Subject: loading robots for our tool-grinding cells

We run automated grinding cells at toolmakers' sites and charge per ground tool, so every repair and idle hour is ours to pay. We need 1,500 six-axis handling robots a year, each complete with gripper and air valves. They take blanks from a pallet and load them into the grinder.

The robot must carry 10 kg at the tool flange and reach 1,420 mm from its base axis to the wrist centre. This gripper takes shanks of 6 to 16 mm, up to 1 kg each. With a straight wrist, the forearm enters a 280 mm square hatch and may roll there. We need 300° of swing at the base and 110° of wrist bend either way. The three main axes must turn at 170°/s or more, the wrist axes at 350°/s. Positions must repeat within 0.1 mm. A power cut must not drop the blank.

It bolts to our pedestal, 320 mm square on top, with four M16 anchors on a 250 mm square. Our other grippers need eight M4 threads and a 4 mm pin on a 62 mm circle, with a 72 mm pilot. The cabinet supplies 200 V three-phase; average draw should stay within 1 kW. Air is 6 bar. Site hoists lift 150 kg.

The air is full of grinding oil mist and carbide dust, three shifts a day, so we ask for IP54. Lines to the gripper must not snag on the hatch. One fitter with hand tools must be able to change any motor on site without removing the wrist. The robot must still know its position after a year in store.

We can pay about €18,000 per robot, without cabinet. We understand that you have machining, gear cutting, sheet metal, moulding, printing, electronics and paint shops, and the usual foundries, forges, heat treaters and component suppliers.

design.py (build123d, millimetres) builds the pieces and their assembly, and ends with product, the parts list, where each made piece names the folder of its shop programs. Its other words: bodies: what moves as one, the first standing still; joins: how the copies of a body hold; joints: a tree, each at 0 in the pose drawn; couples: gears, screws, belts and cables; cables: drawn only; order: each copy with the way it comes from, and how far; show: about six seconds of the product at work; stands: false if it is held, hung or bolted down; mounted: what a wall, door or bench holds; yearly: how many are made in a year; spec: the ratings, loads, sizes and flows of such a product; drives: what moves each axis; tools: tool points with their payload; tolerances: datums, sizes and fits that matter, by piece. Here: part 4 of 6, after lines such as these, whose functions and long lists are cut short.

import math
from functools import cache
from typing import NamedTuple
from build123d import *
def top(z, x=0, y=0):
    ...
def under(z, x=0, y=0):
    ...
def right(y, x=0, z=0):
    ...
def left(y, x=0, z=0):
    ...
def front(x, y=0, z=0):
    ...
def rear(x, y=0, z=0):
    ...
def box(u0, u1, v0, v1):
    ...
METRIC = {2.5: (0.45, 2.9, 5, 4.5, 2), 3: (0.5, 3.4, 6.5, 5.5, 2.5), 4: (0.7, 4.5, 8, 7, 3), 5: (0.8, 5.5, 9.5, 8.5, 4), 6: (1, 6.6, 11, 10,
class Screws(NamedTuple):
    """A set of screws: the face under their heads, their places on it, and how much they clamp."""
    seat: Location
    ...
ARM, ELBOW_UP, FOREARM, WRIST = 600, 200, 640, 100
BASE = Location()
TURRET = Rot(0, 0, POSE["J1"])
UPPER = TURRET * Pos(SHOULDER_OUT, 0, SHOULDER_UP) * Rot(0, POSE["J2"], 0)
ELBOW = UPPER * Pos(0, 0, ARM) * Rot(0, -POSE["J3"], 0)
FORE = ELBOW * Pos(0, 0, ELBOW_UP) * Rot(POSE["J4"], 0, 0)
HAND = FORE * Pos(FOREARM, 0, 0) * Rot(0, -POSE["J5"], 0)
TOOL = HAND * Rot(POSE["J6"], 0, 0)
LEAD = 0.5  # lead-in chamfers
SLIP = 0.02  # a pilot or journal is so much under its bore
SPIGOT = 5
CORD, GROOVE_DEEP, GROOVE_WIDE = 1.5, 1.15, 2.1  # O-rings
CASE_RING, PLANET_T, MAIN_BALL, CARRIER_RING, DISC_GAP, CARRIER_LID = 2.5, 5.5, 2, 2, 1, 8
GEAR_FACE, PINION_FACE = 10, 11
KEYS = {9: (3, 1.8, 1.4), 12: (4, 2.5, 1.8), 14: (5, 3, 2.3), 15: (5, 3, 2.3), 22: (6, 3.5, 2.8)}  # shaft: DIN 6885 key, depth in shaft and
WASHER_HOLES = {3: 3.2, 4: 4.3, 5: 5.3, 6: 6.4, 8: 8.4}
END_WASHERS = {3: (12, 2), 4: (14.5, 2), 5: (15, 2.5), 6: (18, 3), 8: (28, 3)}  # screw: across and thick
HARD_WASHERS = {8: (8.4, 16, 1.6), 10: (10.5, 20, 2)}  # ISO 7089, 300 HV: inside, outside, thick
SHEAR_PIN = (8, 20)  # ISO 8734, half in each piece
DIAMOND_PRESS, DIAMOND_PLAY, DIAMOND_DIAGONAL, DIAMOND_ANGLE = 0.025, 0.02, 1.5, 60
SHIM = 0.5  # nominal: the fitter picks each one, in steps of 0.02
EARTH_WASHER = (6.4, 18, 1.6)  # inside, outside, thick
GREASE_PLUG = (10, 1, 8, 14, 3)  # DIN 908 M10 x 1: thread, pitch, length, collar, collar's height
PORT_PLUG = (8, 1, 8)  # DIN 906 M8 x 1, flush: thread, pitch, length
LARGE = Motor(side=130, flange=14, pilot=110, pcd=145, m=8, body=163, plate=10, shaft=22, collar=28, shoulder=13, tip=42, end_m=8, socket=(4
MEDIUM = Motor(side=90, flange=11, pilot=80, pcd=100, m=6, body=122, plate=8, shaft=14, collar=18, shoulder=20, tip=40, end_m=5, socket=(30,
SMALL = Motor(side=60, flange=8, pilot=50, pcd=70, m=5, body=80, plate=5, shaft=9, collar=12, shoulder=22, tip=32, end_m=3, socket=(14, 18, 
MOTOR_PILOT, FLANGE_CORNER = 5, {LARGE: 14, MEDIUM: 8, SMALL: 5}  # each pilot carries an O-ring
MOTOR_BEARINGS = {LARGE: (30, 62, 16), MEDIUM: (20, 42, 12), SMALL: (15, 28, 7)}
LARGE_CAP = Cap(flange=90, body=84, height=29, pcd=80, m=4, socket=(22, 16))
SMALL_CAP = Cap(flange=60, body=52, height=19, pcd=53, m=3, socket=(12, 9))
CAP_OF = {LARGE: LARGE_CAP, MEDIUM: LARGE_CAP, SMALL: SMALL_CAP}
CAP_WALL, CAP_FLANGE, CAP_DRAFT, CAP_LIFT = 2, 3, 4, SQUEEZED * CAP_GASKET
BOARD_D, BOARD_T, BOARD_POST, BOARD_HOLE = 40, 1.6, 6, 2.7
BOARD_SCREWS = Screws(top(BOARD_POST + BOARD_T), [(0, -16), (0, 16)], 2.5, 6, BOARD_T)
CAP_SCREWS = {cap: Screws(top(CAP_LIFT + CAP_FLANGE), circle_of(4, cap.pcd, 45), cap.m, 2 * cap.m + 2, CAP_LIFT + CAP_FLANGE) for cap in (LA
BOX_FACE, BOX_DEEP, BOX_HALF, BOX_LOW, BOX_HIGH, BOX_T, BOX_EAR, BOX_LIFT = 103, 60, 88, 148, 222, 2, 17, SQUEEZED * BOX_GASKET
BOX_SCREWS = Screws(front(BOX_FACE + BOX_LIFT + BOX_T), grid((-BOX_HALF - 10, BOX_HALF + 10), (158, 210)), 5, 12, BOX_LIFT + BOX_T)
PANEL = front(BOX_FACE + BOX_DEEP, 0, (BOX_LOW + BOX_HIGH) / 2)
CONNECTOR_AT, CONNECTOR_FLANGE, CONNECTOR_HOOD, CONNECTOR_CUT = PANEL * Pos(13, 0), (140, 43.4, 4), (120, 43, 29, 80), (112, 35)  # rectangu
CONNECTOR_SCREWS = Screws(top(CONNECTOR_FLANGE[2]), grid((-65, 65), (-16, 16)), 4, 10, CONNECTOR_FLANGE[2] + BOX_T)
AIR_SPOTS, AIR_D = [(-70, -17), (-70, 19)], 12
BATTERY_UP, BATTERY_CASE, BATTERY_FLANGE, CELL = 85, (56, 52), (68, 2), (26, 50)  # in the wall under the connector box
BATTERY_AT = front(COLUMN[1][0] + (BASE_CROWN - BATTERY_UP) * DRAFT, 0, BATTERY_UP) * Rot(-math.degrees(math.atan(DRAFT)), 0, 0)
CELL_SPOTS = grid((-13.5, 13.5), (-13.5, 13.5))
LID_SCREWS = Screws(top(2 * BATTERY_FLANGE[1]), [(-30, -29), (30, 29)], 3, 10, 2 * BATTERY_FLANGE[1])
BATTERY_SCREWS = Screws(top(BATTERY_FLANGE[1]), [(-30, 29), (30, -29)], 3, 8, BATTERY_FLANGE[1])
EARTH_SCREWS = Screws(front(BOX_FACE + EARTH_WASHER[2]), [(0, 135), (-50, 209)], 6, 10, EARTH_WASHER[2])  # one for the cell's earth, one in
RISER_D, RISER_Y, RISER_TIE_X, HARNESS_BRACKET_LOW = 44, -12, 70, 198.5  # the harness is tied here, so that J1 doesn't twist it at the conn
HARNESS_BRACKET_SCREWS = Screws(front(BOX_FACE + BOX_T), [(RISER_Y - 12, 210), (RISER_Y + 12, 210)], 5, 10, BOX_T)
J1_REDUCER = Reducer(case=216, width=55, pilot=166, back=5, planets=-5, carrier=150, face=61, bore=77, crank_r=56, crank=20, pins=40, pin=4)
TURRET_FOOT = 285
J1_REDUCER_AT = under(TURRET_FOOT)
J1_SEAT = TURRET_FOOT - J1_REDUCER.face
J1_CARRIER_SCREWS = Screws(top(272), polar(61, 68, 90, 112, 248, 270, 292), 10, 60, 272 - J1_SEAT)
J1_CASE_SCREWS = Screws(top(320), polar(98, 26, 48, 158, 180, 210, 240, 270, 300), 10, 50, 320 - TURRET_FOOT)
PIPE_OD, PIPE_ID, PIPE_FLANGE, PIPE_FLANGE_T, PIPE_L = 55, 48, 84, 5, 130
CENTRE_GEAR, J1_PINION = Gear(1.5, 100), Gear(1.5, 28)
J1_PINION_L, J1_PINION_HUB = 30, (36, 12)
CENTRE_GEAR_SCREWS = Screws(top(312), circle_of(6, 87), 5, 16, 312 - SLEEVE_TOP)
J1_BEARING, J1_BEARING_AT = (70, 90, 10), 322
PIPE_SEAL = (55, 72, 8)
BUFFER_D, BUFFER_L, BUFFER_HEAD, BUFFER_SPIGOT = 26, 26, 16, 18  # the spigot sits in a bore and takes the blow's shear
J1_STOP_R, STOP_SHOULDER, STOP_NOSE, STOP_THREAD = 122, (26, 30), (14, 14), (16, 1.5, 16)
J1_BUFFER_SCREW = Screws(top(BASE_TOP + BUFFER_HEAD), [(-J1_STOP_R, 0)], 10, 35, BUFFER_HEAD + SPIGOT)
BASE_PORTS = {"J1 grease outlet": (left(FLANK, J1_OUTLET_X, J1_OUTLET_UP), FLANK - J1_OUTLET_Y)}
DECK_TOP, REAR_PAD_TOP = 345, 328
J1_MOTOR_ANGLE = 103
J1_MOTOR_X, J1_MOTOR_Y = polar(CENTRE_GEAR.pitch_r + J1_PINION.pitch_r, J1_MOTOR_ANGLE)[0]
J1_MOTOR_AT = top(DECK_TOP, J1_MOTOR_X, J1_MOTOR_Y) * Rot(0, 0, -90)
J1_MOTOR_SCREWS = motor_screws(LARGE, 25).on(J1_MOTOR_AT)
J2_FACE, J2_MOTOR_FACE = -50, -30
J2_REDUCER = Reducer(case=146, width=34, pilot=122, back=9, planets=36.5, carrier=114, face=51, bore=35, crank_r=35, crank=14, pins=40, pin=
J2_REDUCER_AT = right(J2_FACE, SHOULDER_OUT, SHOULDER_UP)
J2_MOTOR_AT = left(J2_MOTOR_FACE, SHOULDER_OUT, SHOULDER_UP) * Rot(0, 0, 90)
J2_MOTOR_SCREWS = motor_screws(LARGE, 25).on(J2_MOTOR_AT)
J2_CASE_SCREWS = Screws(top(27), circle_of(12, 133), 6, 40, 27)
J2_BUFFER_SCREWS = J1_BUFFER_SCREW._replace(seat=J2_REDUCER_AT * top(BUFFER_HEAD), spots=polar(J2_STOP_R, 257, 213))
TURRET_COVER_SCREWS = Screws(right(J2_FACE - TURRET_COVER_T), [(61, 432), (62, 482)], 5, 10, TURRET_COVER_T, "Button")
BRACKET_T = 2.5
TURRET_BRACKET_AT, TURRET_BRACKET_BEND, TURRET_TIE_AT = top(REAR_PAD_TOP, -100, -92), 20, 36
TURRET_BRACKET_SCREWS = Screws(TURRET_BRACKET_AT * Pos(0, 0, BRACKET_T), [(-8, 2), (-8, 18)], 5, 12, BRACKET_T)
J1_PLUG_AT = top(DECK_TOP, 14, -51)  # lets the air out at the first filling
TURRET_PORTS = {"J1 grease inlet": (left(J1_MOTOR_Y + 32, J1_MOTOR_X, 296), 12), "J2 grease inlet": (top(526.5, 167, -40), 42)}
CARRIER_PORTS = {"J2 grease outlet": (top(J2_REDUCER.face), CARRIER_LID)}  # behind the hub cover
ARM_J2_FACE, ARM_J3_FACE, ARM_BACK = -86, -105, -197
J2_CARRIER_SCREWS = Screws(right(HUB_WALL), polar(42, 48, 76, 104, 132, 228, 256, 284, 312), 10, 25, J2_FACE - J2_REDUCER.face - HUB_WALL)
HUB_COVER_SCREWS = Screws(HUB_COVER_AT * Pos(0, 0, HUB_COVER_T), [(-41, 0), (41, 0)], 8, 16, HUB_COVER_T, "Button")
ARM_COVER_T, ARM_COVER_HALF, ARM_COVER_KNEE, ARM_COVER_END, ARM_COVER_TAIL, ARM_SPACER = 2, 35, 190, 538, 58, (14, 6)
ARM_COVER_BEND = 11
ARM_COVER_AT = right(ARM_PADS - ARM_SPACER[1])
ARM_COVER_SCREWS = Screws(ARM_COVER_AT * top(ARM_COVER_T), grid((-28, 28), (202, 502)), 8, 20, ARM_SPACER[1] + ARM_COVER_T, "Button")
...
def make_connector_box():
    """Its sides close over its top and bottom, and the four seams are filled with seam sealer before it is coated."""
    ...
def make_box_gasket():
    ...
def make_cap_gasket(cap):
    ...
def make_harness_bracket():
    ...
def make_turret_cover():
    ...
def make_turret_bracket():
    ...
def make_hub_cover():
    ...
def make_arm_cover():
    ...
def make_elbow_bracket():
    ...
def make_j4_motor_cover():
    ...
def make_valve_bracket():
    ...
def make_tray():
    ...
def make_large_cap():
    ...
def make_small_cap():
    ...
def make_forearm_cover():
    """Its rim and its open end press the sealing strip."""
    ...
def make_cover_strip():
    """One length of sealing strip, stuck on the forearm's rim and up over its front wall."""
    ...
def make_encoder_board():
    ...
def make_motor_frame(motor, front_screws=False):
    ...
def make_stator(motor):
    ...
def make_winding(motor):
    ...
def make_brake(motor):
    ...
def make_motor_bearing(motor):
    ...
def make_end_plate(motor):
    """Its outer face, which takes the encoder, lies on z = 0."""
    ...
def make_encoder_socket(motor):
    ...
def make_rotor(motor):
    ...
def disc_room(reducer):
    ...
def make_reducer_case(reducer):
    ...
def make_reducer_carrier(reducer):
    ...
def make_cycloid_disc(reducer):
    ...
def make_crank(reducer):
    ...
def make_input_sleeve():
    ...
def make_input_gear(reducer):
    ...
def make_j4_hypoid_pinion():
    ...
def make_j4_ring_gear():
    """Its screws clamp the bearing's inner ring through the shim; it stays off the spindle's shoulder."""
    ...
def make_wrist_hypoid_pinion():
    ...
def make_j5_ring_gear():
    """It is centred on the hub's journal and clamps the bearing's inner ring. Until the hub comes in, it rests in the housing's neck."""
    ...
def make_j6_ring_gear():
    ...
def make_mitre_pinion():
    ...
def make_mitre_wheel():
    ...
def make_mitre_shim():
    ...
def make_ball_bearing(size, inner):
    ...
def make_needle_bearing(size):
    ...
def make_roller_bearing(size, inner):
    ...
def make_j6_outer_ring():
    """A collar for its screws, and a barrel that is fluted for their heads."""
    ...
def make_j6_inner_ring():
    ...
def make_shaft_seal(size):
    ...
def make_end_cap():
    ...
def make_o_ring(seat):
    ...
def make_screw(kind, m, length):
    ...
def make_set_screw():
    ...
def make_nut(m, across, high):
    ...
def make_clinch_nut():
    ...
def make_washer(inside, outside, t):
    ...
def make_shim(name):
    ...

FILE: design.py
@cache
def make_bush(kind):
    inside, outside, length, rim = BUSHES[kind]
    bore_r = inside / 2 + (kind == "Conduit")
    with BuildPart() as bush:
        spun(box(bore_r, outside / 2, -length, 0))
        spun(box(inside / 2, rim / 2, 0, 2))
        if kind == "Conduit":
            high, long = CONDUIT_BARB
            spun([(bore_r, -length - long), (outside / 2 - 0.5, -length - long), (outside / 2 + high, -length), (bore_r, -length)])
    return bush.part


@cache
def make_sleeve(inside, outside, length):
    with BuildPart() as sleeve:
        spun(broken([(*corner, 0.3) for corner in box(inside / 2, outside / 2, 0, length)]))
    return sleeve.part


@cache
def make_dowel(d, length):
    with BuildPart() as dowel:
        spun(broken([(0, 0), (d / 2, 0, 0.4), (d / 2, length, 0.4), (0, length)]))
    return dowel.part


@cache
def make_diamond_pin(d, length, shank):
    """A dowel whose shank is pressed in so far; the rest is relieved to two lands on its x axis."""
    pressed, lands, long = d + DIAMOND_PRESS, d - DIAMOND_PLAY, DIAMOND_DIAGONAL * d / 2
    short = long * math.tan(math.radians(DIAMOND_ANGLE / 2))
    with BuildPart() as pin:
        spun(broken([(0, 0), (pressed / 2, 0, 0.4), (pressed / 2, shank), (lands / 2, shank), (lands / 2, length, 0.4), (0, length)]))
        prism(top(0), disc(3 * long).cut(rounded([(long, 0), (0, short), (-long, 0), (0, -short)])).face(), shank, length, Mode.SUBTRACT)
    return pin.part


@cache
def make_key(width, length):
    with BuildPart() as key:
        with BuildSketch():
            SlotOverall(length, width)
        extrude(amount=width)
    return key.part


@cache
def make_circlip():
    r, lug, gap = CIRCLIP[0] / 2, 4.4, 5.2  # DIN 472, 24 x 1.2
    with BuildPart() as clip:
        with BuildSketch():
            Circle(r)
            with Locations((0, -0.5)):
                Circle(r - 2.1, mode=Mode.SUBTRACT)
            with Locations((0, lug / 2 - r + 0.4)):
                Rectangle(2.5 * gap, lug - 0.8)
            Circle(r, mode=Mode.INTERSECT)
            Rectangle(gap, 2 * r, align=(Align.CENTER, Align.MAX), mode=Mode.SUBTRACT)
        extrude(amount=CIRCLIP[1] - 0.1)
    return clip.part


@cache
def make_plug(m, pitch, length, collar, high):
    """A screw plug; as a sight glass, its socket is the window."""
    with BuildPart() as plug:
        spun(broken([(0, -length), (m / 2, -length), (m / 2, 0), (collar / 2, 0), (collar / 2, high), (0, high)]))
        with BuildSketch(Plane.XY.offset(high)):
            RegularPolygon(m / 4, 6, major_radius=False) if pitch == GREASE_PLUG[1] else Circle(0.4 * m)
        extrude(amount=-high / 2, mode=Mode.SUBTRACT)
    return plug.part


@cache
def make_port_plug():
    m, _, length = PORT_PLUG
    with BuildPart() as plug:
        spun(broken(box(0, m / 2, -length, 0)))
        with BuildSketch():
            RegularPolygon(m / 4, 6, major_radius=False)
        extrude(amount=-length / 2, mode=Mode.SUBTRACT)
    return plug.part


@cache
def make_buffer():
    with BuildPart() as buffer:
        spun([(0, -SPIGOT), (BUFFER_SPIGOT / 2 - LEAD, -SPIGOT), (BUFFER_SPIGOT / 2 - SLIP, LEAD - SPIGOT), (BUFFER_SPIGOT / 2 - SLIP, 0), (BUFFER_D / 2, 0), (BUFFER_D / 2, BUFFER_L, 2), (0, BUFFER_L)])
        cleared("screw", J1_BUFFER_SCREW._replace(seat=top(BUFFER_HEAD), spots=[(0, 0)]), BUFFER_L - BUFFER_HEAD)
    return buffer.part


def make_stop_pin():
    (m, _, stud), (shoulder, high), (nose, long) = STOP_THREAD, STOP_SHOULDER, STOP_NOSE
    with BuildPart() as pin:
        spun(broken([(0, -stud), (m / 2, -stud), (m / 2, 0), (shoulder / 2, 0), (shoulder / 2, high), (nose / 2, high), (nose / 2, high + long), (0, high + long)]))
        with BuildSketch(Plane.XY.offset(high)):  # flats for the spanner
            with GridLocations(shoulder, 0, 2, 1):
                Rectangle(4, shoulder)
        extrude(amount=-10, mode=Mode.SUBTRACT)
    return pin.part


@cache
def make_cable_tie(bundle, t):
    """Its strap lies on the sheet's face at z = 0 and holds a bundle behind the sheet."""
    span, wide, thick = TIE
    half = max(span + thick, bundle + 2 * thick + 1) / 2
    loop = both_sides([(half, -t - bundle - thick - 0.5, 0.49 * bundle + thick), (half, -t - 6, 3), (span / 2 + thick / 2, -t - 0.5, 2), (span / 2 + thick / 2, thick, thick + 0.1)] if bundle > span else
                      [(half, -t - bundle - thick - 0.5, 0.49 * bundle + thick), (half, thick, thick + 0.1)])
    with BuildPart() as tie:
        prism(right(0), rounded(loop), -wide / 2, wide / 2)
        prism(right(0), rounded(inset(loop, thick)), -wide, wide, Mode.SUBTRACT)
    return tie.part


# ---------------------------------------------------------------- Bought: connectors, battery, valves and gripper
def make_connector():
    """The housing on the panel with its insert, and the cabinet cable's hood, which two levers lock on it."""
    (*rim, t), (long, wide, seam, high) = CONNECTOR_FLANGE, CONNECTOR_HOOD
    with BuildPart() as connector:
        prism(top(0), rounded(centred([side - 2 for side in CONNECTOR_CUT], 2)), -12, 0)
        prism(top(0), rounded(centred(rim, 4)), 0, t)
        prism(top(0), rounded(centred((long - 2, wide - 2), 5)), t, seam)
        prism(right(0), rounded(both_sides([(long / 2, seam), (long / 2, high - 22, 8), (long / 2 - 30, high, 8)])), -wide / 2, wide / 2)
        spun(broken([(0, high), (19, high), (19, high + 8), (16, high + 8), (16, high + 20), (0, high + 20)]))
        for side in (-1, 1):
            prism(right(0), rounded([(side * u, v, 3) for u, v in box(30, 52, 12, seam + 10)]), -wide / 2 - 3, wide / 2 + 3)
        cleared("screws", CONNECTOR_SCREWS._replace(grip=t))
    return connector.part


@cache
def make_air_inlet():
    r = AIR_D / 2
    with BuildPart() as inlet:
        spun(broken([(3, -18), (r, -18), (r, 0), (r + 2, 0), (r + 2, 6), (r, 6), (r, 20), (3, 20)]))
    return inlet.part


def make_battery_case():
    (side, deep), (rim, t) = BATTERY_CASE, BATTERY_FLANGE
    with BuildPart() as case:
        prism(top(0), rounded(centred((side, side), 14)), -deep, 0)
        prism(top(0), rounded(centred((rim, rim), 3)), 0, t)
        spun(box(0, CELL[0] / 2 + 0.2, t - CELL[1], t + 1), *(Pos(*spot) for spot in CELL_SPOTS), mode=Mode.SUBTRACT)
        drilled("screws", top(t), LID_SCREWS.spots + BATTERY_SCREWS.spots, METRIC[BATTERY_SCREWS.m][1], t)
    return case.part

def make_battery_lid():
    rim, t = BATTERY_FLANGE
    with BuildPart() as lid:
        prism(top(0), rounded([(s * u, s * v, 3) for s in (1, -1) for u, v in ((rim / 2 - 14, -rim / 2), (rim / 2, 14 - rim / 2), (rim / 2, rim / 2))]), t, 2 * t)
        cleared("screws", LID_SCREWS)
    return lid.part


@cache
def make_cell():
    with BuildPart() as cell:
        spun([(0, 0), (CELL[0] / 2, 0), (CELL[0] / 2, CELL[1] - 1.5), (3.5, CELL[1] - 1.5), (3.5, CELL[1]), (0, CELL[1])])
    return cell.part


def valve_block(corners, less=0):
    prism(right(VALVE_BACK), rounded(corners, 2), less, VALVE_BACK - VALVE_FACE - less)


def make_manifold():
    with BuildPart() as manifold:
        valve_block(MANIFOLD)
        for z in MANIFOLD_PORTS:  # push-in fittings
            spun(broken([(0, 0), (6, 0), (6, 5), (5, 5), (5, FITTING_L), (0, FITTING_L)]), front(MANIFOLD[1][0], (VALVE_BACK + VALVE_FACE) / 2, z))
        tapped("bracket screws", MANIFOLD_SCREWS)
        tapped("valve screws", VALVE_SCREWS)
        threaded("regulators", right(VALVE_FACE), REGULATORS, REGULATOR_THREAD[0], REGULATOR_THREAD[2] + 2, REGULATOR_THREAD[1])
    return manifold.part


def make_valve():
    with BuildPart() as valve:
        valve_block(VALVE, 2)
        for corners in VALVE_NOTCHES:
            prism(right(VALVE_FACE), rounded(corners), -5, 0, Mode.SUBTRACT)
        cleared("screws", VALVE_SCREWS)
        tapped("plug screw", VALVE_PLUG_SCREW)
    return valve.part


def make_valve_plug():
    with BuildPart() as plug:
        valve_block(VALVE_PLUG, 1)
        prism(right(VALVE_FACE), rounded(PLUG_WINDOW, 1), -2, 0, Mode.SUBTRACT)
        cleared("screw", VALVE_PLUG_SCREW)
    return plug.part


@cache
def make_solenoid():
    long, high = SOLENOID
    with BuildPart() as solenoid:
        prism(right(0), rounded(box(-11, long - 11, 0, high), 2), -13, 13)
        drilled("screw", top(high), [(0, 0)], METRIC[VALVE_SCREWS.m][1], high)
    return solenoid.part


@cache
def make_regulator():
    r = REGULATOR_D / 2
    with BuildPart() as regulator:
        spun([(0, -REGULATOR_THREAD[2]), (REGULATOR_THREAD[0] / 2, -REGULATOR_THREAD[2]), (REGULATOR_THREAD[0] / 2, 0), (r, 0), *(corner for z in range(10, REGULATOR_L - 4, 8) for corner in ((r, z), (r - 3, z), (r - 3, z + 4), (r, z + 4))), (r, REGULATOR_L),
              (KNOB_THREAD[0] / 2, REGULATOR_L), (KNOB_THREAD[0] / 2, REGULATOR_L + KNOB_THREAD[2]), (0, REGULATOR_L + KNOB_THREAD[2])])
    return regulator.part


@cache
def make_regulator_knob():
    with BuildPart() as knob:
        spun([(0, REGULATOR_L), (KNOB_D / 2, REGULATOR_L), (KNOB_D / 2 - 1, REGULATOR_L + KNOB_L, 3), (0, REGULATOR_L + KNOB_L)])
        with BuildSketch(Plane.XY.offset(REGULATOR_L + 6)):
            with PolarLocations(KNOB_D / 2 + 1, 10):
                Circle(2.5)
        extrude(amount=KNOB_L, mode=Mode.SUBTRACT)
        threaded("spindle", under(REGULATOR_L), [(0, 0)], KNOB_THREAD[0], KNOB_THREAD[2] + 2)
    return knob.part


def jaw_section(play):
    half, low, (count, size, pitch) = JAW[0] / 2 + play, JAW_FACE - JAW[2] - play, GUIDE_TEETH
    flank = [corner for z in (low + k * pitch for k in range(count)) for corner in ((half, z), (half + size, z), (half + size, z + size + 2 * play), (half, z + size + 2 * play))]
    return rounded(both_sides([*flank[1:], (half, JAW_FACE)]))


def make_gripper_body():
    end, low = GRIPPER_AT + GRIPPER[2], JAW_FACE - JAW[2]
    with BuildPart() as body:
        prism(top(0), rounded(centred(GRIPPER, 3)), GRIPPER_AT, end - GUIDE[2])
        prism(top(0), rounded(centred(GUIDE, 2)), end - GUIDE[2], end)
        for side in (0, 180):
            prism(Rot(0, 0, side) * front(0, GUIDE[1] / 2, end - GUIDE[2]), rounded([(-GUIDE_SHOULDER, 0), (0, 0), (0, GUIDE_SHOULDER)]), -GUIDE[0], GUIDE[0], Mode.SUBTRACT)
        prism(right(0), jaw_section(0.05), -GUIDE[1], GUIDE[1], Mode.SUBTRACT)
        for side in (0, 180):  # the ways of the jaws' drive lugs
            prism(Rot(0, 0, side), rounded(box(-5.1, 5.1, JAW_GAP + 10, JAW_GAP + 20 + JAW_STROKE)), low - 6.2, low, Mode.SUBTRACT)
        for spot in AIR_PORTS:
            prism(left(GRIPPER[1] / 2, *spot), disc(11), 0, 20)
            prism(top(spot[1], spot[0], GRIPPER[1] / 2 + 9), disc(10), -20, 0)
        for side in (Rot(0, 0, 0), Rot(0, 0, 180)):
            for y, z, d in SIDE_HOLES:
                drilled("side holes", side * front(GUIDE[0] / 2, 0, GRIPPER_AT + z), [(-y, 0), (y, 0)], d, 6, through=False)
            x, z, d = END_HOLES
            drilled("end holes", side * left(GUIDE[1] / 2, 0, GRIPPER_AT + z), [(-x, 0), (x, 0)], d, 4, through=False)
            for x, length in SENSOR_SLOTS:
                prism(side * top(GRIPPER_AT, x, GRIPPER[1] / 2), rounded(centred((SENSOR_SLOT[0], 2 * SENSOR_SLOT[1]))), 0, length, Mode.SUBTRACT)
        prism(top(GRIPPER_AT + GRIPPER_SEAM), rounded(centred(GUIDE)).cut(rounded(inset(centred(GRIPPER, 3), SEAM[1]))).face(), 0, SEAM[0], Mode.SUBTRACT)  # the seam of the piston's cover
        tapped("plate screws", GRIPPER_SCREWS)
        drilled("dowels", under(GRIPPER_AT), TOOL_DOWELS, TOOL_DOWEL[0], 7, through=False, ream=True)
        tapped("sensor screws", SENSOR_SCREWS)
    return body.part


@cache
def make_jaw():
    low = JAW_FACE - JAW[2]
    with BuildPart() as jaw:
        prism(right(JAW_GAP + JAW[1]), jaw_section(0), 0, JAW[1])
        prism(top(0), rounded(box(-5, 5, JAW_GAP + 10, JAW_GAP + 20)), low - 6, low)
        sleeve_seats(top)
        tapped("finger screws", FINGER_SCREWS)
    return jaw.part


def make_grip_sensor():
    with BuildPart() as sensor:
        prism(left(GRIPPER[1] / 2), rounded(SENSOR, 2), 0, SENSOR_SCREWS.grip)
        cleared("screws", SENSOR_SCREWS)
    return sensor.part


# ---------------------------------------------------------------- Places of the turning parts
def heading(a, b):
    return math.degrees(math.atan2(b[1] - a[1], b[0] - a[0]))


def meshed(centre, gear, turn, other, mate):
    """How far the mate is turned, so that its gaps meet the gear's teeth."""
    line = heading(centre, other)
    return line + 180 + 180 / mate.teeth - (turn - line) * gear.teeth / mate.teeth


def spindle_at(frame, spot, turn):
    return frame * Pos(*spot) * Rot(0, 0, turn)


J4_LINE, ALONG, NOSE, CROSS, GRIP = ELBOW * J4_AXIS, FORE * front(0), FORE * J5_AXIS, HAND * left(0), TOOL * front(0)
J4_SPOT, J4_MOTOR_SPOT, J1_MOTOR_SPOT = (J4_DRIVE_X, J4_OFFSET), (J4_DRIVE_X, J4_MOTOR_Y), (J1_MOTOR_X, J1_MOTOR_Y)
J4_TURN, J5_TURN, J6_TURN = heading(J4_SPOT, J4_MOTOR_SPOT), heading(J5_SHAFT, J5_MOTOR), heading(J6_SHAFT, DRIVE_SHAFT)
SHAFT_TURN = meshed(J6_SHAFT, WRIST_WHEEL, J6_TURN, DRIVE_SHAFT, WRIST_PINION) + 180  # the coupling's set screws face the cover
J1_INPUT, J4_INPUT = TURRET * Rot(0, 0, J1_MOTOR_ANGLE), spindle_at(ELBOW, J4_SPOT, J4_TURN)
J5_INPUT, J6_INPUT, SHAFT = spindle_at(ALONG, J5_SHAFT, J5_TURN), spindle_at(ALONG, J6_SHAFT, J6_TURN), spindle_at(ALONG, DRIVE_SHAFT, SHAFT_TURN)

# axis: motor, the body that carries it, its place, and its rotor's
MOTORS = {
    "J1": (LARGE, "turret", TURRET * J1_MOTOR_AT, spindle_at(TURRET, J1_MOTOR_SPOT, meshed((0, 0), CENTRE_GEAR, J1_MOTOR_ANGLE, J1_MOTOR_SPOT, J1_PINION)) * top(DECK_TOP)),
    "J2": (LARGE, "turret", TURRET * J2_MOTOR_AT, TURRET * J2_MOTOR_AT),
    "J3": (MEDIUM, "elbow", ELBOW * J3_MOTOR_AT, ELBOW * J3_MOTOR_AT),
    "J4": (SMALL, "elbow", ELBOW * J4_MOTOR_AT, spindle_at(ELBOW, J4_MOTOR_SPOT, meshed(J4_SPOT, J4_WHEEL, J4_TURN, J4_MOTOR_SPOT, J4_PINION)) * under(GEARBOX_FOOT - HOUSING_T)),
    "J5": (SMALL, "forearm", FORE * J5_MOTOR_AT, spindle_at(ALONG, J5_MOTOR, meshed(J5_SHAFT, WRIST_WHEEL, J5_TURN, J5_MOTOR, WRIST_PINION)) * under(FORE_WALL_AT)),
    "J6": (SMALL, "forearm", FORE * J6_MOTOR_AT, spindle_at(ALONG, J6_MOTOR, meshed(DRIVE_SHAFT, WRIST_WHEEL, SHAFT_TURN, J6_MOTOR, WRIST_PINION)) * under(J6_MOTOR_X))}
ENCODERS = {axis: at * top(motor.body + motor.plate) for axis, (motor, _, at, _) in MOTORS.items()}
SHAFT_ENDS = {axis: rotor * under(-motor.shoulder) for axis, (motor, _, _, rotor) in MOTORS.items()}
# axis: reducer, the places of its case and its carrier
REDUCERS = {"J1": (J1_REDUCER, TURRET * J1_REDUCER_AT, BASE * J1_REDUCER_AT), "J2": (J2_REDUCER, TURRET * J2_REDUCER_AT, UPPER * right(J2_FACE)), "J3": (J3_REDUCER, UPPER * J3_REDUCER_AT, ELBOW * left(ARM_J3_FACE))}
# the ends of shafts that a screw and washer close: body, face, thread, length
ENDS = {"J1 pinion": ("J1 rotor", SHAFT_ENDS["J1"] * top(J1_PINION_L), 8, 20), **{f"{axis} pinion": (f"{axis} rotor", SHAFT_ENDS[axis] * top(PINION_FACE), SMALL.end_m, 10) for axis in ("J4", "J5", "J6")},
        "drive shaft": ("drive shaft", SHAFT * top(FRONT_GEARS + PINION_FACE), SMALL.end_m, 10), "shaft tail": ("drive shaft", SHAFT * under(TAIL_AT), 4, 10), "J4 shaft": ("J4 input", J4_INPUT * under(J4_BEARINGS_AT[0]), 6, 14),
        "J5 wheel": ("J5 input", J5_INPUT * under(FRONT_GEARS), 5, 12), "J6 wheel": ("J6 input", J6_INPUT * under(FRONT_GEARS), 5, 12), "cross shaft": ("cross shaft", CROSS * under(CROSS_END - 0.5), 6, 14)}

# Screws are set with thread locker, and the flanges of gear rooms that have no O-ring with liquid gasket; neither is drawn
FASTENINGS = {
    "J1 carrier": ("base", J1_CARRIER_SCREWS), "J1 buffer": ("base", J1_BUFFER_SCREW), "box": ("base", BOX_SCREWS), "earth": ("base", EARTH_SCREWS), "harness bracket": ("base", HARNESS_BRACKET_SCREWS),
    "connector": ("base", CONNECTOR_SCREWS.on(CONNECTOR_AT)), "battery case": ("base", BATTERY_SCREWS.on(BATTERY_AT)), "battery lid": ("base", LID_SCREWS.on(BATTERY_AT)),
    "centre gear": ("J1 input", CENTRE_GEAR_SCREWS.on(J1_INPUT)), "J1 case": ("turret", J1_CASE_SCREWS.on(TURRET)), "J1 motor": ("turret", J1_MOTOR_SCREWS.on(TURRET)), "J2 motor": ("turret", J2_MOTOR_SCREWS.on(TURRET)),
    "J2 case": ("turret", J2_CASE_SCREWS.on(TURRET * J2_REDUCER_AT)), "J2 buffers": ("turret", J2_BUFFER_SCREWS.on(TURRET)), "turret cover": ("turret", TURRET_COVER_SCREWS.on(TURRET)), "turret bracket": ("turret", TURRET_BRACKET_SCREWS.on(TURRET)),
    "J2 carrier": ("arm", J2_CARRIER_SCREWS.on(UPPER)), "hub cover": ("arm", HUB_COVER_SCREWS.on(UPPER)), "arm cover": ("arm", ARM_COVER_SCREWS.on(UPPER)), "J3 case": ("arm", J3_CASE_SCREWS.on(UPPER * J3_REDUCER_AT)),
    "J3 carrier": ("elbow", J3_CARRIER_SCREWS.on(ELBOW)), "J3 motor": ("elbow", J3_MOTOR_SCREWS.on(ELBOW)), "J3 buffer": ("elbow", J3_BUFFER_SCREW.on(ELBOW)), "retainer": ("elbow", J4_RETAINER_SCREWS.on(J4_LINE)),
    "rear cover": ("elbow", REAR_COVER_SCREWS.on(J4_LINE)), "J4 motor": ("elbow", J4_MOTOR_SCREWS.on(ELBOW)), "pinion housing": ("elbow", HOUSING_SCREWS.on(ELBOW)), "bearing cap": ("elbow", BEARING_CAP_SCREWS.on(ELBOW * J4_SHAFT_AT)),
    "J4 motor cover": ("elbow", J4_COVER_SCREWS.on(ELBOW)), "elbow bracket": ("elbow", ELBOW_BRACKET_SCREWS.on(ELBOW)), "valve bracket": ("elbow", VALVE_BRACKET_SCREWS.on(ELBOW)), "manifold": ("elbow", MANIFOLD_SCREWS.on(ELBOW)),
    "valve": ("elbow", VALVE_SCREWS.on(ELBOW)), "valve plug": ("elbow", VALVE_PLUG_SCREW.on(ELBOW)), "sensor": ("tool", SENSOR_SCREWS.on(GRIP)),
    "J4 ring gear": ("forearm", J4_RING_SCREWS.on(ALONG)), "J5 motor": ("forearm", J5_MOTOR_SCREWS.on(FORE)), "J6 motor": ("forearm", J6_MOTOR_SCREWS.on(FORE)), "motor plate": ("forearm", MOTOR_PLATE_SCREWS.on(FORE)),
    "J5 motor front": ("forearm", J5_FRONT_SCREWS.on(FORE)), "gear cover": ("forearm", GEAR_COVER_SCREWS.on(ALONG)), "outer wrist": ("forearm", OUTER_WRIST_SCREWS.on(FORE)),
    "forearm cover": ("forearm", FORE_COVER_SCREWS.on(FORE)), "wrist housing": ("forearm", WRIST_SCREWS.on(FORE)), "seal ring": ("forearm", SEAL_RING_SCREWS.on(NOSE)), "wrist cover": ("forearm", NOSE_COVER_SCREWS.on(NOSE)), "oil plugs": ("forearm", NOSE_PLUGS.on(NOSE)),
    "J5 ring gear": ("wrist", J5_RING_SCREWS.on(CROSS)), "wrist hub": ("wrist", HUB_SCREWS.on(CROSS)), "J6 bearing": ("wrist", J6_BEARING_SCREWS.on(HAND * front(0))),
    "tool flange": ("tool", FLANGE_SCREWS.on(GRIP)), "adapter": ("tool", ADAPTER_SCREWS.on(GRIP)), **{f"tray {k}": ("tool", screws.on(GRIP)) for k, screws in enumerate(TRAY_PINS + TRAY_SCREWS)},
    "upper plate": ("tool", UPPER_PLATE_SCREWS.on(GRIP)), "post top": ("tool", POST_UPPER_SCREWS.on(GRIP)), "post foot": ("tool", POST_LOWER_SCREWS.on(GRIP)), "gripper": ("tool", GRIPPER_SCREWS.on(GRIP)),
    "finger 1": ("jaw 1", FINGER_SCREWS.on(GRIP)), "finger 2": ("jaw 2", FINGER_SCREWS.on(GRIP * Rot(0, 0, 180))),
    **{f"{axis} board": (MOTORS[axis][1], BOARD_SCREWS.on(at)) for axis, at in ENCODERS.items()},
    **{f"{axis} cap": (MOTORS[axis][1], CAP_SCREWS[CAP_OF[MOTORS[axis][0]]].on(at)) for axis, at in ENCODERS.items()},
    **{f"{axis} input gear": (f"{axis} rotor", Screws(SHAFT_ENDS[axis] * top(INPUT_GEARS[REDUCERS[axis][0]][2]), [(0, 0)], MOTORS[axis][0].end_m, 20, 0)) for axis in ("J2", "J3")},
    **{label: (body, Screws(at * top(END_WASHERS[m][1]), [(0, 0)], m, length, 0, "Button" if m in (3, 5, 6) else "Cap")) for label, (body, at, m, length) in ENDS.items()}}

# where each sits: body, bore that it seals, place
O_RINGS = {
    "pipe": ("base", PIPE_FLANGE, top(J1_SEAT - PIPE_FLANGE_T / 2)),
    **{f"{axis} case": (body, reducer.pilot, case * top(-CASE_RING)) for (axis, (reducer, case, _)), body in zip(REDUCERS.items(), ("turret", "turret", "arm"))},
    **{f"{axis} carrier": (body, reducer.carrier, carrier * top(reducer.face - CARRIER_RING)) for (axis, (reducer, _, carrier)), body in zip(REDUCERS.items(), ("base", "arm", "elbow"))},
    **{f"{axis} motor": (body, motor.pilot, at * top(-MOTOR_PILOT / 2)) for axis, (motor, body, at, _) in MOTORS.items()},
    "rear cover": ("elbow", J4_ROOM_D, J4_LINE * top(BARREL_REAR + SPIGOT / 2)), "wrist cover": ("forearm", NOSE_ROOM_D, NOSE * top(NOSE_OUTER + SPIGOT / 2)),
    "wrist hub": ("wrist", MITRE_ROOM_D + 2, CROSS * top(HUB_FACE + GROOVE_DEEP / 2))}

# body, width and length, place
KEY_PLACES = {
    **{f"{axis} rotor": (f"{axis} rotor", (KEYS[motor.shaft][0], motor.key), rotor * key_place(motor.shaft, -(motor.shoulder + motor.tip) / 2)) for axis, (motor, _, _, rotor) in MOTORS.items()},
    "J4 wheel": ("J4 input", (5, GEAR_FACE), J4_INPUT * key_place(15, J4_WHEEL_LOW + GEAR_FACE / 2)),
    "J5 wheel": ("J5 input", (4, SMALL.key), J5_INPUT * key_place(12, FRONT_GEARS + GEAR_FACE / 2 + 0.5)), "J6 wheel": ("J6 input", (4, SMALL.key), J6_INPUT * key_place(12, FRONT_GEARS + GEAR_FACE / 2 + 0.5)),
    "shaft wheel": ("drive shaft", (4, SMALL.key), SHAFT * key_place(12, REAR_WHEEL + GEAR_FACE / 2)), "shaft pinion": ("drive shaft", (3, SMALL.key), SHAFT * key_place(9, FRONT_GEARS + GEAR_FACE / 2)),
    **{f"coupling {end}": ("drive shaft", (3, SMALL.key), SHAFT * key_place(9, COUPLING_AT + z)) for end, z in zip(("rear", "front"), COUPLING_SEATS)}}

# number: size, and for each copy the bodies of its outer and inner ring, and its place
BALL_BEARINGS = {
    "6814": (J1_BEARING, [("turret", "J1 input", TURRET * top(J1_BEARING_AT))]),
    "7002": (J4_SHAFT_BEARING, [("elbow", "J4 input", J4_INPUT * top(z)) for z in J4_BEARINGS_AT] + [("wrist", "cross shaft", CROSS * top(y)) for y in CROSS_BEARINGS_AT]),
    "7901": (SHAFT_BEARING, [("forearm", body, at * top(x)) for body, at in (("J5 input", J5_INPUT), ("J6 input", J6_INPUT)) for x in PINION_BEARINGS_AT]),
    "6901": (SHAFT_BEARING, [("forearm", "drive shaft", SHAFT * top(DRIVE_BEARING_AT))]),
    "6801": (TAIL_BEARING, [("forearm", "drive shaft", SHAFT * top(x)) for x in (TAIL_AT, COVER_BEARING_AT)])}

# body, shim, place
SHIM_PLACES = {
    "J4 end play": ("elbow", "J4 shim", J4_INPUT * under(J4_BEARINGS_AT[0])), "J4 pinion": ("J4 input", "Gear shim", J4_INPUT * top(J4_BEARINGS_AT[1] + J4_SHAFT_BEARING[2])), "J4 ring gear": ("forearm", "J4 ring shim", ALONG * under(J4_BEARING_AT)),
    **{f"{axis} end play": ("forearm", "Wrist shim", at * under(PINION_BEARINGS_AT[0])) for axis, at in (("J5", J5_INPUT), ("J6", J6_INPUT))},
    **{f"{axis} pinion": (f"{axis} input", "Small gear shim", at * top(PINION_BEARINGS_AT[1] + SHAFT_BEARING[2])) for axis, at in (("J5", J5_INPUT), ("J6", J6_INPUT))},
    "shaft wheel": ("drive shaft", "Small gear shim", SHAFT * under(REAR_WHEEL)), "cover bearing": ("drive shaft", "Small gear shim", SHAFT * under(COVER_BEARING_AT)),
    "J5 ring gear": ("forearm", "J5 bearing shim", NOSE * under(J5_BEARING_AT)), "J5 bearing": ("forearm", "J5 bearing shim", NOSE * top(J5_BEARING_AT + J5_BEARING[2])),
    "J6 ring gear": ("cross shaft", "Gear shim", CROSS * under(HUB_END)), "mitre pinion": ("cross shaft", "Gear shim", CROSS * top(CROSS_BEARINGS_AT[1] + CROSS_BEARING[2]))}

PORTS = {name: (body, frame * at) for body, frame, ports in (("base", BASE, BASE_PORTS), ("turret", TURRET, TURRET_PORTS), ("arm", REDUCERS["J2"][2], CARRIER_PORTS), ("arm", UPPER, ARM_PORTS), ("elbow", ELBOW, ELBOW_PORTS),
                                                            ("elbow", ELBOW, HOUSING_PORTS), ("forearm", ALONG, GEAR_CASE_PORTS)) for name, (at, _) in ports.items()}
TOOL_DOWEL_PLACES = [GRIP * top(z, *spot) for z in TOOL_DOWELS_AT for spot in TOOL_DOWELS]
DOWEL_PAIRS = [(ELBOW * top(GEARBOX_FOOT), *HOUSING_DOWELS), (ALONG * top(FORE_FRONT), *WRIST_DOWELS)]
DOWEL_PLACES = [*(joint * Pos(*first) for joint, first, _ in DOWEL_PAIRS), CROSS * top(HUB_FACE + 0.5, *HUB_DOWEL), GRIP * top(WRIST, *FLANGE_DOWEL)]

DIAMOND_PLACES = [joint * second_of(*pair) for joint, *pair in DOWEL_PAIRS]
SET_SCREW_PLACES = [SHAFT * rear(SLIP / 4 - SMALL.shaft / 2 - SET_SCREW[1], 0, COUPLING_AT + z) for z in COUPLING_SEATS]
TOOL_BUSHES = [GRIP * under(TRAY_END - TRAY_T, *spot) for spot in TOOL_WAYS]
RISER_TIE = top(HARNESS_BRACKET_LOW - BOX_T, RISER_TIE_X, RISER_Y) * Rot(0, 0, 90)
ARM_TAIL = UPPER * ARM_COVER_AT * Pos(0, ARM_COVER_KNEE, -ARM_COVER_T) * Rot(0, 0, 180) * Rot(-ARM_COVER_BEND, 0, 0) * top(2 * ARM_COVER_T)
TIE_PLACES = [*(UPPER * ARM_COVER_AT * top(ARM_COVER_T, 0, z) for z in ARM_TIES), *(ARM_TAIL * Pos(0, v) for v in TAIL_TIES)]
TURRET_TIE = TURRET * TURRET_BRACKET_AT * Pos(6, -4, 2 * BRACKET_T) * Rot(0, -TURRET_BRACKET_BEND, 0) * under(-2 * BRACKET_T, TURRET_TIE_AT)
ELBOW_TIE = ELBOW * right(WEB_FACE) * Pos(*((a + b) / 2 for a, b in zip(*ELBOW_TONGUE)), 2 * BRACKET_T + ELBOW_TIE_AT) * Rot(0, 0, heading(*ELBOW_TONGUE)) * right(-2 * BRACKET_T) * Rot(0, 0, 90)


def size_of(screws):
    return screws.kind, screws.m, screws.length


def screws_of(*size):
    return [at * make_screw(*size) for _, screws in FASTENINGS.values() if size_of(screws) == size for at in screws.places()]


def motors_of(size, make, lift=0, part=2):
    return [row[part] * top(lift) * make(size) for row in MOTORS.values() if row[0] is size]


def bearings_of(size):
    return [at * top(z) * make_motor_bearing(size) for motor, _, at, _ in MOTORS.values() if motor is size for z in (1, size.body - MOTOR_BEARINGS[size][2])]


def discs_of(axis):
    reducer, _, carrier = REDUCERS[axis]
    return [carrier * top(z) * make_cycloid_disc(reducer) for z in (disc_room(reducer)[0], (sum(disc_room(reducer)) + DISC_GAP) / 2)]


def cranks_of(axis):
    reducer, _, carrier = REDUCERS[axis]
    return [carrier * Pos(side * reducer.crank_r, 0) * make_crank(reducer) for side in (-1, 1)]


def rings_of(number, inner):
    size, copies = BALL_BEARINGS[number]
    return [at * make_ball_bearing(size, inner) for _, _, at in copies]


def o_rings_of(seat):
    return [at * make_o_ring(seat) for _, d, at in O_RINGS.values() if d == seat]


def keys_of(*size):
    return [at * make_key(*size) for _, key, at in KEY_PLACES.values() if key == size]


def shims_of(name):
    return [at * make_shim(name) for _, shim, at in SHIM_PLACES.values() if shim == name]


def washers_of(thread):
    return [at * make_washer(WASHER_HOLES[m], *END_WASHERS[m]) for _, at, m, _ in ENDS.values() if m == thread]


def hard_washers_of(label):
    screws = FASTENINGS[label][1]
    return [at * make_washer(*HARD_WASHERS[screws.m]) for at in on_washers(screws).places()]


if __name__ == "__main__":
    assembly = Compound(children=[
        BASE * make_base(),  # Base-1
        BASE * make_connector_box(),  # Connector box-1
        BASE * make_box_gasket(),  # Box gasket-1
        BASE * make_harness_bracket(),  # Harness bracket-1
        top(J1_SEAT - PIPE_FLANGE_T) * make_cable_pipe(),  # Cable pipe-1
        J1_INPUT * make_centre_gear(),  # Centre gear-1
        SHAFT_ENDS["J1"] * make_j1_pinion(),  # J1 pinion-1
        TURRET * make_turret(),  # Turret-1
        TURRET * make_turret_cover(),  # Turret cover-1
        TURRET * make_turret_bracket(),  # Turret bracket-1
        UPPER * make_upper_arm(),  # Upper arm-1
        UPPER * make_hub_cover(),  # Hub cover-1
        UPPER * make_arm_cover(),  # Arm cover-1
        *[at * top(-ARM_COVER_SCREWS.grip) * make_spacer("cover") for at in ARM_COVER_SCREWS.on(UPPER).places()],  # Cover spacer
        ELBOW * make_elbow_housing(),  # Elbow housing-1
        ELBOW * make_elbow_bracket(),  # Elbow bracket-1
        ELBOW * make_valve_bracket(),  # Valve bracket-1
        ELBOW * make_pinion_housing(),  # Pinion housing-1
        ELBOW * J4_SHAFT_AT * make_bearing_cap(),  # Bearing cap-1
        ELBOW * make_j4_motor_cover(),  # J4 motor cover-1
        SHAFT_ENDS["J4"] * make_j4_pinion(),  # J4 pinion-1
        J4_INPUT * top(J4_WHEEL_LOW) * make_j4_wheel(),  # J4 wheel-1
        J4_INPUT * top(J4_BEARINGS_AT[1] + J4_SHAFT_BEARING[2] + SHIM) * make_spacer("J4 wheel"),  # J4 wheel spacer-1
        J4_INPUT * top(J4_BEARINGS_AT[0] + J4_SHAFT_BEARING[2]) * make_spacer("J4 inner"),  # J4 inner spacer-1
        J4_INPUT * top(J4_BEARINGS_AT[0] + J4_SHAFT_BEARING[2]) * make_spacer("J4 outer"),  # J4 outer spacer-1
        J4_LINE * make_bearing_retainer(),  # Bearing retainer-1
        J4_LINE * make_rear_cover(),  # Rear cover-1
        ALONG * make_spindle(),  # Spindle-1
        FORE * make_forearm(),  # Forearm-1
        FORE * FORE_COVER_AT * make_forearm_cover(),  # Forearm cover-1
        FORE * FORE_COVER_AT * make_cover_strip(),  # Cover strip-1
        ALONG * make_motor_plate(),  # Motor plate-1
        ALONG * make_gear_cover(),  # Gear cover-1
        SHAFT * make_wheel_shaft(),  # Wheel shaft-1
        SHAFT * top(COUPLING_AT) * make_coupling(),  # Coupling-1
        SHAFT * make_drive_shaft(),  # Drive shaft-1
        *[at * make_wrist_pinion() for at in (SHAFT_ENDS["J5"], SHAFT_ENDS["J6"], SHAFT * top(FRONT_GEARS))],  # Wrist pinion
        *[at * make_wrist_wheel() for at in (J5_INPUT * top(FRONT_GEARS), J6_INPUT * top(FRONT_GEARS), SHAFT * top(REAR_WHEEL))],  # Wrist wheel
        *[at * make_spacer("gear") for at in (J5_INPUT * top(FRONT_GEARS + GEAR_FACE), J6_INPUT * top(FRONT_GEARS + GEAR_FACE), SHAFT * top(FRONT_GEARS - GEAR_SPACER))],  # Gear spacer
        *[at * top(PINION_BEARINGS_AT[0] + SHAFT_BEARING[2]) * make_spacer("wrist inner") for at in (J5_INPUT, J6_INPUT)],  # Wrist inner spacer
        *[at * top(PINION_BEARINGS_AT[0] + SHAFT_BEARING[2]) * make_spacer("wrist outer") for at in (J5_INPUT, J6_INPUT)],  # Wrist outer spacer
        FORE * make_wrist_housing(),  # Wrist housing-1
        NOSE * make_seal_ring(),  # Seal ring-1
        NOSE * make_wrist_cover(),  # Wrist cover-1
        CROSS * make_wrist_hub(),  # Wrist hub-1
        CROSS * top(CROSS_BEARINGS_AT[0] + CROSS_BEARING[2]) * make_spacer("cross"),  # Cross spacer-1
        HAND * make_wrist_body(),  # Wrist body-1
        GRIP * make_tool_flange(),  # Tool flange-1
        GRIP * make_tool_adapter(),  # Tool adapter-1
        GRIP * make_tray(),  # Tray-1
        GRIP * make_upper_plate(),  # Upper plate-1
        GRIP * make_post(),  # Post-1
        GRIP * make_lower_plate(),  # Lower plate-1
        *[GRIP * Rot(0, 0, side) * make_finger() for side in (0, 180)],  # Finger
        *[ENCODERS[axis] * top(CAP_LIFT) * make_large_cap() for axis in ("J1", "J2", "J3")],  # Large encoder cap
        *[ENCODERS[axis] * top(CAP_LIFT) * make_small_cap() for axis in ("J4", "J5", "J6")],  # Small encoder cap
        *[ENCODERS[axis] * make_cap_gasket(LARGE_CAP) for axis in ("J1", "J2", "J3")],  # Large cap gasket
        *[ENCODERS[axis] * make_cap_gasket(SMALL_CAP) for axis in ("J4", "J5", "J6")],  # Small cap gasket
        *[at * top(BOARD_POST) * make_encoder_board() for at in ENCODERS.values()],  # Encoder board
        *motors_of(LARGE, make_motor_frame),  # Large motor frame
        *motors_of(LARGE, make_stator),  # Large motor stator
        *motors_of(LARGE, make_winding),  # Large motor winding
        *motors_of(LARGE, make_brake),  # Large motor brake
        *bearings_of(LARGE),  # Large motor bearing
        *motors_of(LARGE, make_end_plate, LARGE.body + LARGE.plate),  # Large motor end plate
        *motors_of(LARGE, make_encoder_socket, LARGE.body + LARGE.plate),  # Large motor socket
        *motors_of(LARGE, make_rotor, part=3),  # Large motor rotor
        *motors_of(MEDIUM, make_motor_frame),  # Medium motor frame
        *motors_of(MEDIUM, make_stator),  # Medium motor stator
        *motors_of(MEDIUM, make_winding),  # Medium motor winding
        *motors_of(MEDIUM, make_brake),  # Medium motor brake
        *bearings_of(MEDIUM),  # Medium motor bearing
        *motors_of(MEDIUM, make_end_plate, MEDIUM.body + MEDIUM.plate),  # Medium motor end plate
        *motors_of(MEDIUM, make_encoder_socket, MEDIUM.body + MEDIUM.plate),  # Medium motor socket
        *motors_of(MEDIUM, make_rotor, part=3),  # Medium motor rotor
        *[MOTORS[axis][2] * make_motor_frame(SMALL) for axis in ("J4", "J6")],  # Small motor frame
        MOTORS["J5"][2] * make_motor_frame(SMALL, front_screws=True),  # J5 motor frame-1
        *motors_of(SMALL, make_stator),  # Small motor stator
        *motors_of(SMALL, make_winding),  # Small motor winding
        *motors_of(SMALL, make_brake),  # Small motor brake
        *bearings_of(SMALL),  # Small motor bearing
        *motors_of(SMALL, make_end_plate, SMALL.body + SMALL.plate),  # Small motor end plate
        *motors_of(SMALL, make_encoder_socket, SMALL.body + SMALL.plate),  # Small motor socket
        *motors_of(SMALL, make_rotor, part=3),  # Small motor rotor
        REDUCERS["J1"][1] * make_reducer_case(J1_REDUCER),  # J1 reducer case-1
        REDUCERS["J1"][2] * make_reducer_carrier(J1_REDUCER),  # J1 reducer carrier-1
        *discs_of("J1"),  # J1 cycloid disc
        *cranks_of("J1"),  # J1 crank
        REDUCERS["J2"][1] * make_reducer_case(J2_REDUCER),  # J2 reducer case-1
        REDUCERS["J2"][2] * make_reducer_carrier(J2_REDUCER),  # J2 reducer carrier-1
        *discs_of("J2"),  # J2 cycloid disc
        *cranks_of("J2"),  # J2 crank
        REDUCERS["J3"][1] * make_reducer_case(J3_REDUCER),  # J3 reducer case-1
        REDUCERS["J3"][2] * make_reducer_carrier(J3_REDUCER),  # J3 reducer carrier-1
        *discs_of("J3"),  # J3 cycloid disc
        *cranks_of("J3"),  # J3 crank
        J1_INPUT * J1_REDUCER_AT * make_input_sleeve(),  # J1 input gear-1
        SHAFT_ENDS["J2"] * make_input_gear(J2_REDUCER),  # J2 input gear-1
        SHAFT_ENDS["J3"] * make_input_gear(J3_REDUCER),  # J3 input gear-1
        J4_INPUT * make_j4_hypoid_pinion(),  # J4 hypoid pinion-1
        ALONG * make_j4_ring_gear(),  # J4 ring gear-1
        J5_INPUT * make_wrist_hypoid_pinion(),  # J5 hypoid pinion-1
        CROSS * make_j5_ring_gear(),  # J5 ring gear-1
        J6_INPUT * make_wrist_hypoid_pinion(),  # J6 hypoid pinion-1
        CROSS * make_j6_ring_gear(),  # J6 ring gear-1
        CROSS * make_mitre_pinion(),  # Mitre pinion-1
        GRIP * make_mitre_wheel(),  # Mitre wheel-1
        J4_LINE * top(J4_BEARING_AT) * make_roller_bearing(J4_BEARING, False),  # J4 bearing outer ring-1
        J4_LINE * top(J4_BEARING_AT) * make_roller_bearing(J4_BEARING, True),  # J4 bearing inner ring-1
        NOSE * top(J5_BEARING_AT) * make_roller_bearing(J5_BEARING, False),  # J5 bearing outer ring-1
        NOSE * top(J5_BEARING_AT) * make_roller_bearing(J5_BEARING, True),  # J5 bearing inner ring-1
        HAND * front(0) * make_j6_outer_ring(),  # J6 bearing outer ring-1
        GRIP * make_j6_inner_ring(),  # J6 bearing inner ring-1
        *rings_of("6814", False),  # Bearing 6814 outer ring
        *rings_of("6814", True),  # Bearing 6814 inner ring
        *rings_of("7002", False),  # Bearing 7002 outer ring
        *rings_of("7002", True),  # Bearing 7002 inner ring
        *rings_of("7901", False),  # Bearing 7901 outer ring
        *rings_of("7901", True),  # Bearing 7901 inner ring
        *rings_of("6901", False),  # Bearing 6901 outer ring
        *rings_of("6901", True),  # Bearing 6901 inner ring
        *rings_of("6801", False),  # Bearing 6801 outer ring
        *rings_of("6801", True),  # Bearing 6801 inner ring
        J4_INPUT * top(J4_NEEDLES_AT) * make_needle_bearing(J4_NEEDLES),  # J4 needle bearing-1
        *[at * top(WRIST_NEEDLES_AT) * make_needle_bearing(WRIST_NEEDLES) for at in (J5_INPUT, J6_INPUT)],  # Wrist needle bearing
        *[at * make_shaft_seal(PIPE_SEAL) for at in (TURRET * under(DECK_TOP), J4_LINE * top(BARREL_REAR + SPIGOT + 1 - PIPE_SEAL[2]))],  # Pipe seal
        J4_LINE * under(BARREL_FRONT) * make_shaft_seal(J4_SEAL),  # J4 seal-1
        NOSE * under(NOSE_INNER + SEAL_RING_T) * make_shaft_seal(J5_SEAL),  # J5 seal-1
        HAND * front(MITRE_ROOM_REAR - J6_SEAL[2]) * make_shaft_seal(J6_SEAL),  # J6 seal-1
        SHAFT * top(FORE_WALL_AT) * make_shaft_seal(DRIVE_SEAL),  # Drive shaft seal-1
        SHAFT * under(COVER_BOSS_END) * make_shaft_seal(CASE_SEAL),  # Wheel shaft seal-1
        UPPER * END_CAP_AT * make_end_cap(),  # End cap-1
        *o_rings_of(50),  # O-ring 50
        *o_rings_of(80),  # O-ring 80
        *o_rings_of(84),  # O-ring 84
        *o_rings_of(94),  # O-ring 94
        *o_rings_of(100),  # O-ring 100
        *o_rings_of(110),  # O-ring 110
        *o_rings_of(114),  # O-ring 114
        *o_rings_of(122),  # O-ring 122
        *o_rings_of(140),  # O-ring 140
        *o_rings_of(150),  # O-ring 150
        *o_rings_of(166),  # O-ring 166
        *keys_of(3, 8),  # Key 3x8
        *keys_of(4, 8),  # Key 4x8
        *keys_of(5, 10),  # Key 5x10
        *keys_of(5, 16),  # Key 5x16
        *keys_of(6, 20),  # Key 6x20
        *washers_of(3),  # End washer M3
        *washers_of(4),  # End washer M4
        *washers_of(5),  # End washer M5
        *washers_of(6),  # End washer M6
        *washers_of(8),  # End washer M8
        *hard_washers_of("J2 carrier"),  # Hard washer M10
        *hard_washers_of("J3 carrier"),  # Hard washer M8
        *[at * top(-EARTH_SCREWS.grip) * make_washer(*EARTH_WASHER) for at in EARTH_SCREWS.places()],  # Earth washer
        *shims_of("J4 shim"),  # J4 shim
        *shims_of("Wrist shim"),  # Wrist shim
        *shims_of("Small gear shim"),  # Small gear shim
        *shims_of("Gear shim"),  # Gear shim
        *shims_of("J4 ring shim"),  # J4 ring shim
        *shims_of("J5 bearing shim"),  # J5 bearing shim
        GRIP * make_mitre_shim(),  # Mitre shim-1
        *[at * make_circlip() for at in (J5_INPUT * under(PINION_BEARINGS_AT[0] - SHIM), J6_INPUT * under(PINION_BEARINGS_AT[0] - SHIM), SHAFT * top(DRIVE_BEARING_AT + SHAFT_BEARING[2]))],  # Circlip
        *[at * top(-DOWEL[1] / 2) * make_dowel(*DOWEL) for at in DOWEL_PLACES],  # Dowel
        *[at * top(-DOWEL[1] / 2) * make_diamond_pin(*DOWEL, DOWEL[1] / 2) for at in DIAMOND_PLACES],  # Diamond dowel
        FORE * MOTOR_PLATE_SCREWS.seat * under(0, *LEDGE_DOWELS[0]) * make_dowel(*LEDGE_DOWEL),  # Ledge dowel-1
        *[at * make_dowel(*TOOL_DOWEL) for at in TOOL_DOWEL_PLACES[:-1]],  # Tool dowel
        TOOL_DOWEL_PLACES[-1] * make_diamond_pin(*TOOL_DOWEL, POST_END - TOOL_DOWELS_AT[1]),  # Tool diamond pin-1
        FORE * MOTOR_PLATE_SCREWS.seat * second_of(*LEDGE_DOWELS) * under(0) * make_diamond_pin(*LEDGE_DOWEL, LEDGE_FOOT),  # Ledge diamond pin-1
        *[REDUCERS[axis][2] * top(reducer.face - SHEAR_PIN[1] / 2, *spot) * make_dowel(*SHEAR_PIN) for axis, reducer in (("J2", J2_REDUCER), ("J3", J3_REDUCER)) for spot in CARRIER_PINS[reducer]],  # Shear pin
        *[GRIP * Rot(0, 0, side) * top(JAW_FACE - CENTRING_SLEEVE[2] / 2, *spot) * make_sleeve(*CENTRING_SLEEVE) for side in (0, 180) for spot in FINGER_SCREWS.spots],  # Centring sleeve
        *[at * make_plug(*GREASE_PLUG) for at in (TURRET * J1_PLUG_AT, ELBOW * J4_PLUG_AT, *(HAND * at for at in BODY_PLUGS))],  # Grease plug
        *[at * make_port_plug() for _, at in PORTS.values()],  # Port plug
        NOSE * SIGHT_GLASS_AT * make_plug(*SIGHT_GLASS),  # Sight glass-1
        *[at * top(-BUFFER_HEAD) * make_buffer() for _, screws in map(FASTENINGS.get, ("J1 buffer", "J2 buffers", "J3 buffer")) for at in screws.places()],  # Buffer
        TURRET * under(TURRET_FOOT, -J1_STOP_R) * make_stop_pin(),  # Stop pin-1
        *[at * make_cable_tie(HARNESS_D, ARM_COVER_T) for at in TIE_PLACES],  # Harness tie
        *[at * make_cable_tie(SLEEVE_OD, BRACKET_T) for at in (TURRET_TIE, ELBOW_TIE)],  # Sleeve tie
        RISER_TIE * make_cable_tie(RISER_D, BOX_T),  # Riser tie-1
        ALONG * top(FOREARM_REAR) * make_bush("Spindle"),  # Spindle bush-1
        ALONG * top(FORE_STEP + 2, *CONDUIT_WAY) * make_bush("Conduit"),  # Conduit bush-1
        GRIP * top(WRIST - SWIVEL[2] - SWIVEL_PLAY / 2) * make_sleeve(*SWIVEL),  # Conduit swivel-1
        TOOL_BUSHES[0] * make_bush("Lead"),  # Lead bush-1
        *[at * make_bush("Hose") for at in TOOL_BUSHES[1:]],  # Hose bush
        CONNECTOR_AT * make_connector(),  # Connector-1
        *[PANEL * Pos(*spot) * make_air_inlet() for spot in AIR_SPOTS],  # Air inlet
        *[PANEL * Pos(*spot) * under(-BOX_T) * make_nut(AIR_D, 15, 4) for spot in AIR_SPOTS],  # Air inlet nut
        BATTERY_AT * make_battery_case(),  # Battery case-1
        BATTERY_AT * make_battery_lid(),  # Battery lid-1
        *[BATTERY_AT * top(BATTERY_FLANGE[1] - CELL[1], *spot) * make_cell() for spot in CELL_SPOTS],  # Cell
        *[CONNECTOR_AT * under(-BOX_T, *spot) * make_clinch_nut() for spot in CONNECTOR_SCREWS.spots],  # Clinch nut
        ELBOW * make_manifold(),  # Manifold-1
        ELBOW * make_valve(),  # Valve-1
        ELBOW * make_valve_plug(),  # Valve plug-1
        *[ELBOW * top(VALVE[2][1], *spot) * Rot(0, 0, side) * make_solenoid() for spot, side in zip(VALVE_SCREWS.spots, (180, 0))],  # Solenoid
        *[ELBOW * right(VALVE_FACE, *spot) * make_regulator() for spot in REGULATORS],  # Regulator
        *[ELBOW * right(VALVE_FACE, *spot) * make_regulator_knob() for spot in REGULATORS],  # Regulator knob
        GRIP * make_gripper_body(),  # Gripper body-1
        GRIP * make_grip_sensor(),  # Grip sensor-1
        *[GRIP * Rot(0, 0, side) * make_jaw() for side in (0, 180)],  # Jaw
        *[at * under(-UPPER_PLATE_SCREWS.grip) * make_nut(*PLATE_NUT) for at in UPPER_PLATE_SCREWS.on(GRIP).places()],  # Plate nut
        *[at * make_set_screw() for at in SET_SCREW_PLACES],  # Set screw
        *screws_of("Button", 3, 10),  # Button screw M3x10

        *screws_of("Button", 4, 10),  # Button screw M4x10
        *screws_of("Button", 5, 10),  # Button screw M5x10
        *screws_of("Button", 5, 12),  # Button screw M5x12
        *screws_of("Button", 6, 6),  # Button screw M6x6
        *screws_of("Button", 6, 14),  # Button screw M6x14
        *screws_of("Button", 8, 16),  # Button screw M8x16
        *screws_of("Button", 8, 20),  # Button screw M8x20
        *screws_of("Cap", 2.5, 6),  # Cap screw M2.5x6
        *screws_of("Cap", 3, 8),  # Cap screw M3x8
        *screws_of("Cap", 3, 10),  # Cap screw M3x10
        *screws_of("Cap", 4, 10),  # Cap screw M4x10
        *screws_of("Cap", 4, 12),  # Cap screw M4x12
        *screws_of("Cap", 4, 14),  # Cap screw M4x14
        *screws_of("Cap", 4, 16),  # Cap screw M4x16
        *screws_of("Cap", 4, 20),  # Cap screw M4x20
        *screws_of("Cap", 4, 35),  # Cap screw M4x35
        *screws_of("Cap", 4, 40),  # Cap screw M4x40
        *screws_of("Cap", 4, 80),  # Cap screw M4x80
        *screws_of("Cap", 5, 10),  # Cap screw M5x10
        *screws_of("Cap", 5, 12),  # Cap screw M5x12
        *screws_of("Cap", 5, 14),  # Cap screw M5x14
        *screws_of("Cap", 5, 16),  # Cap screw M5x16
        *screws_of("Cap", 5, 20),  # Cap screw M5x20
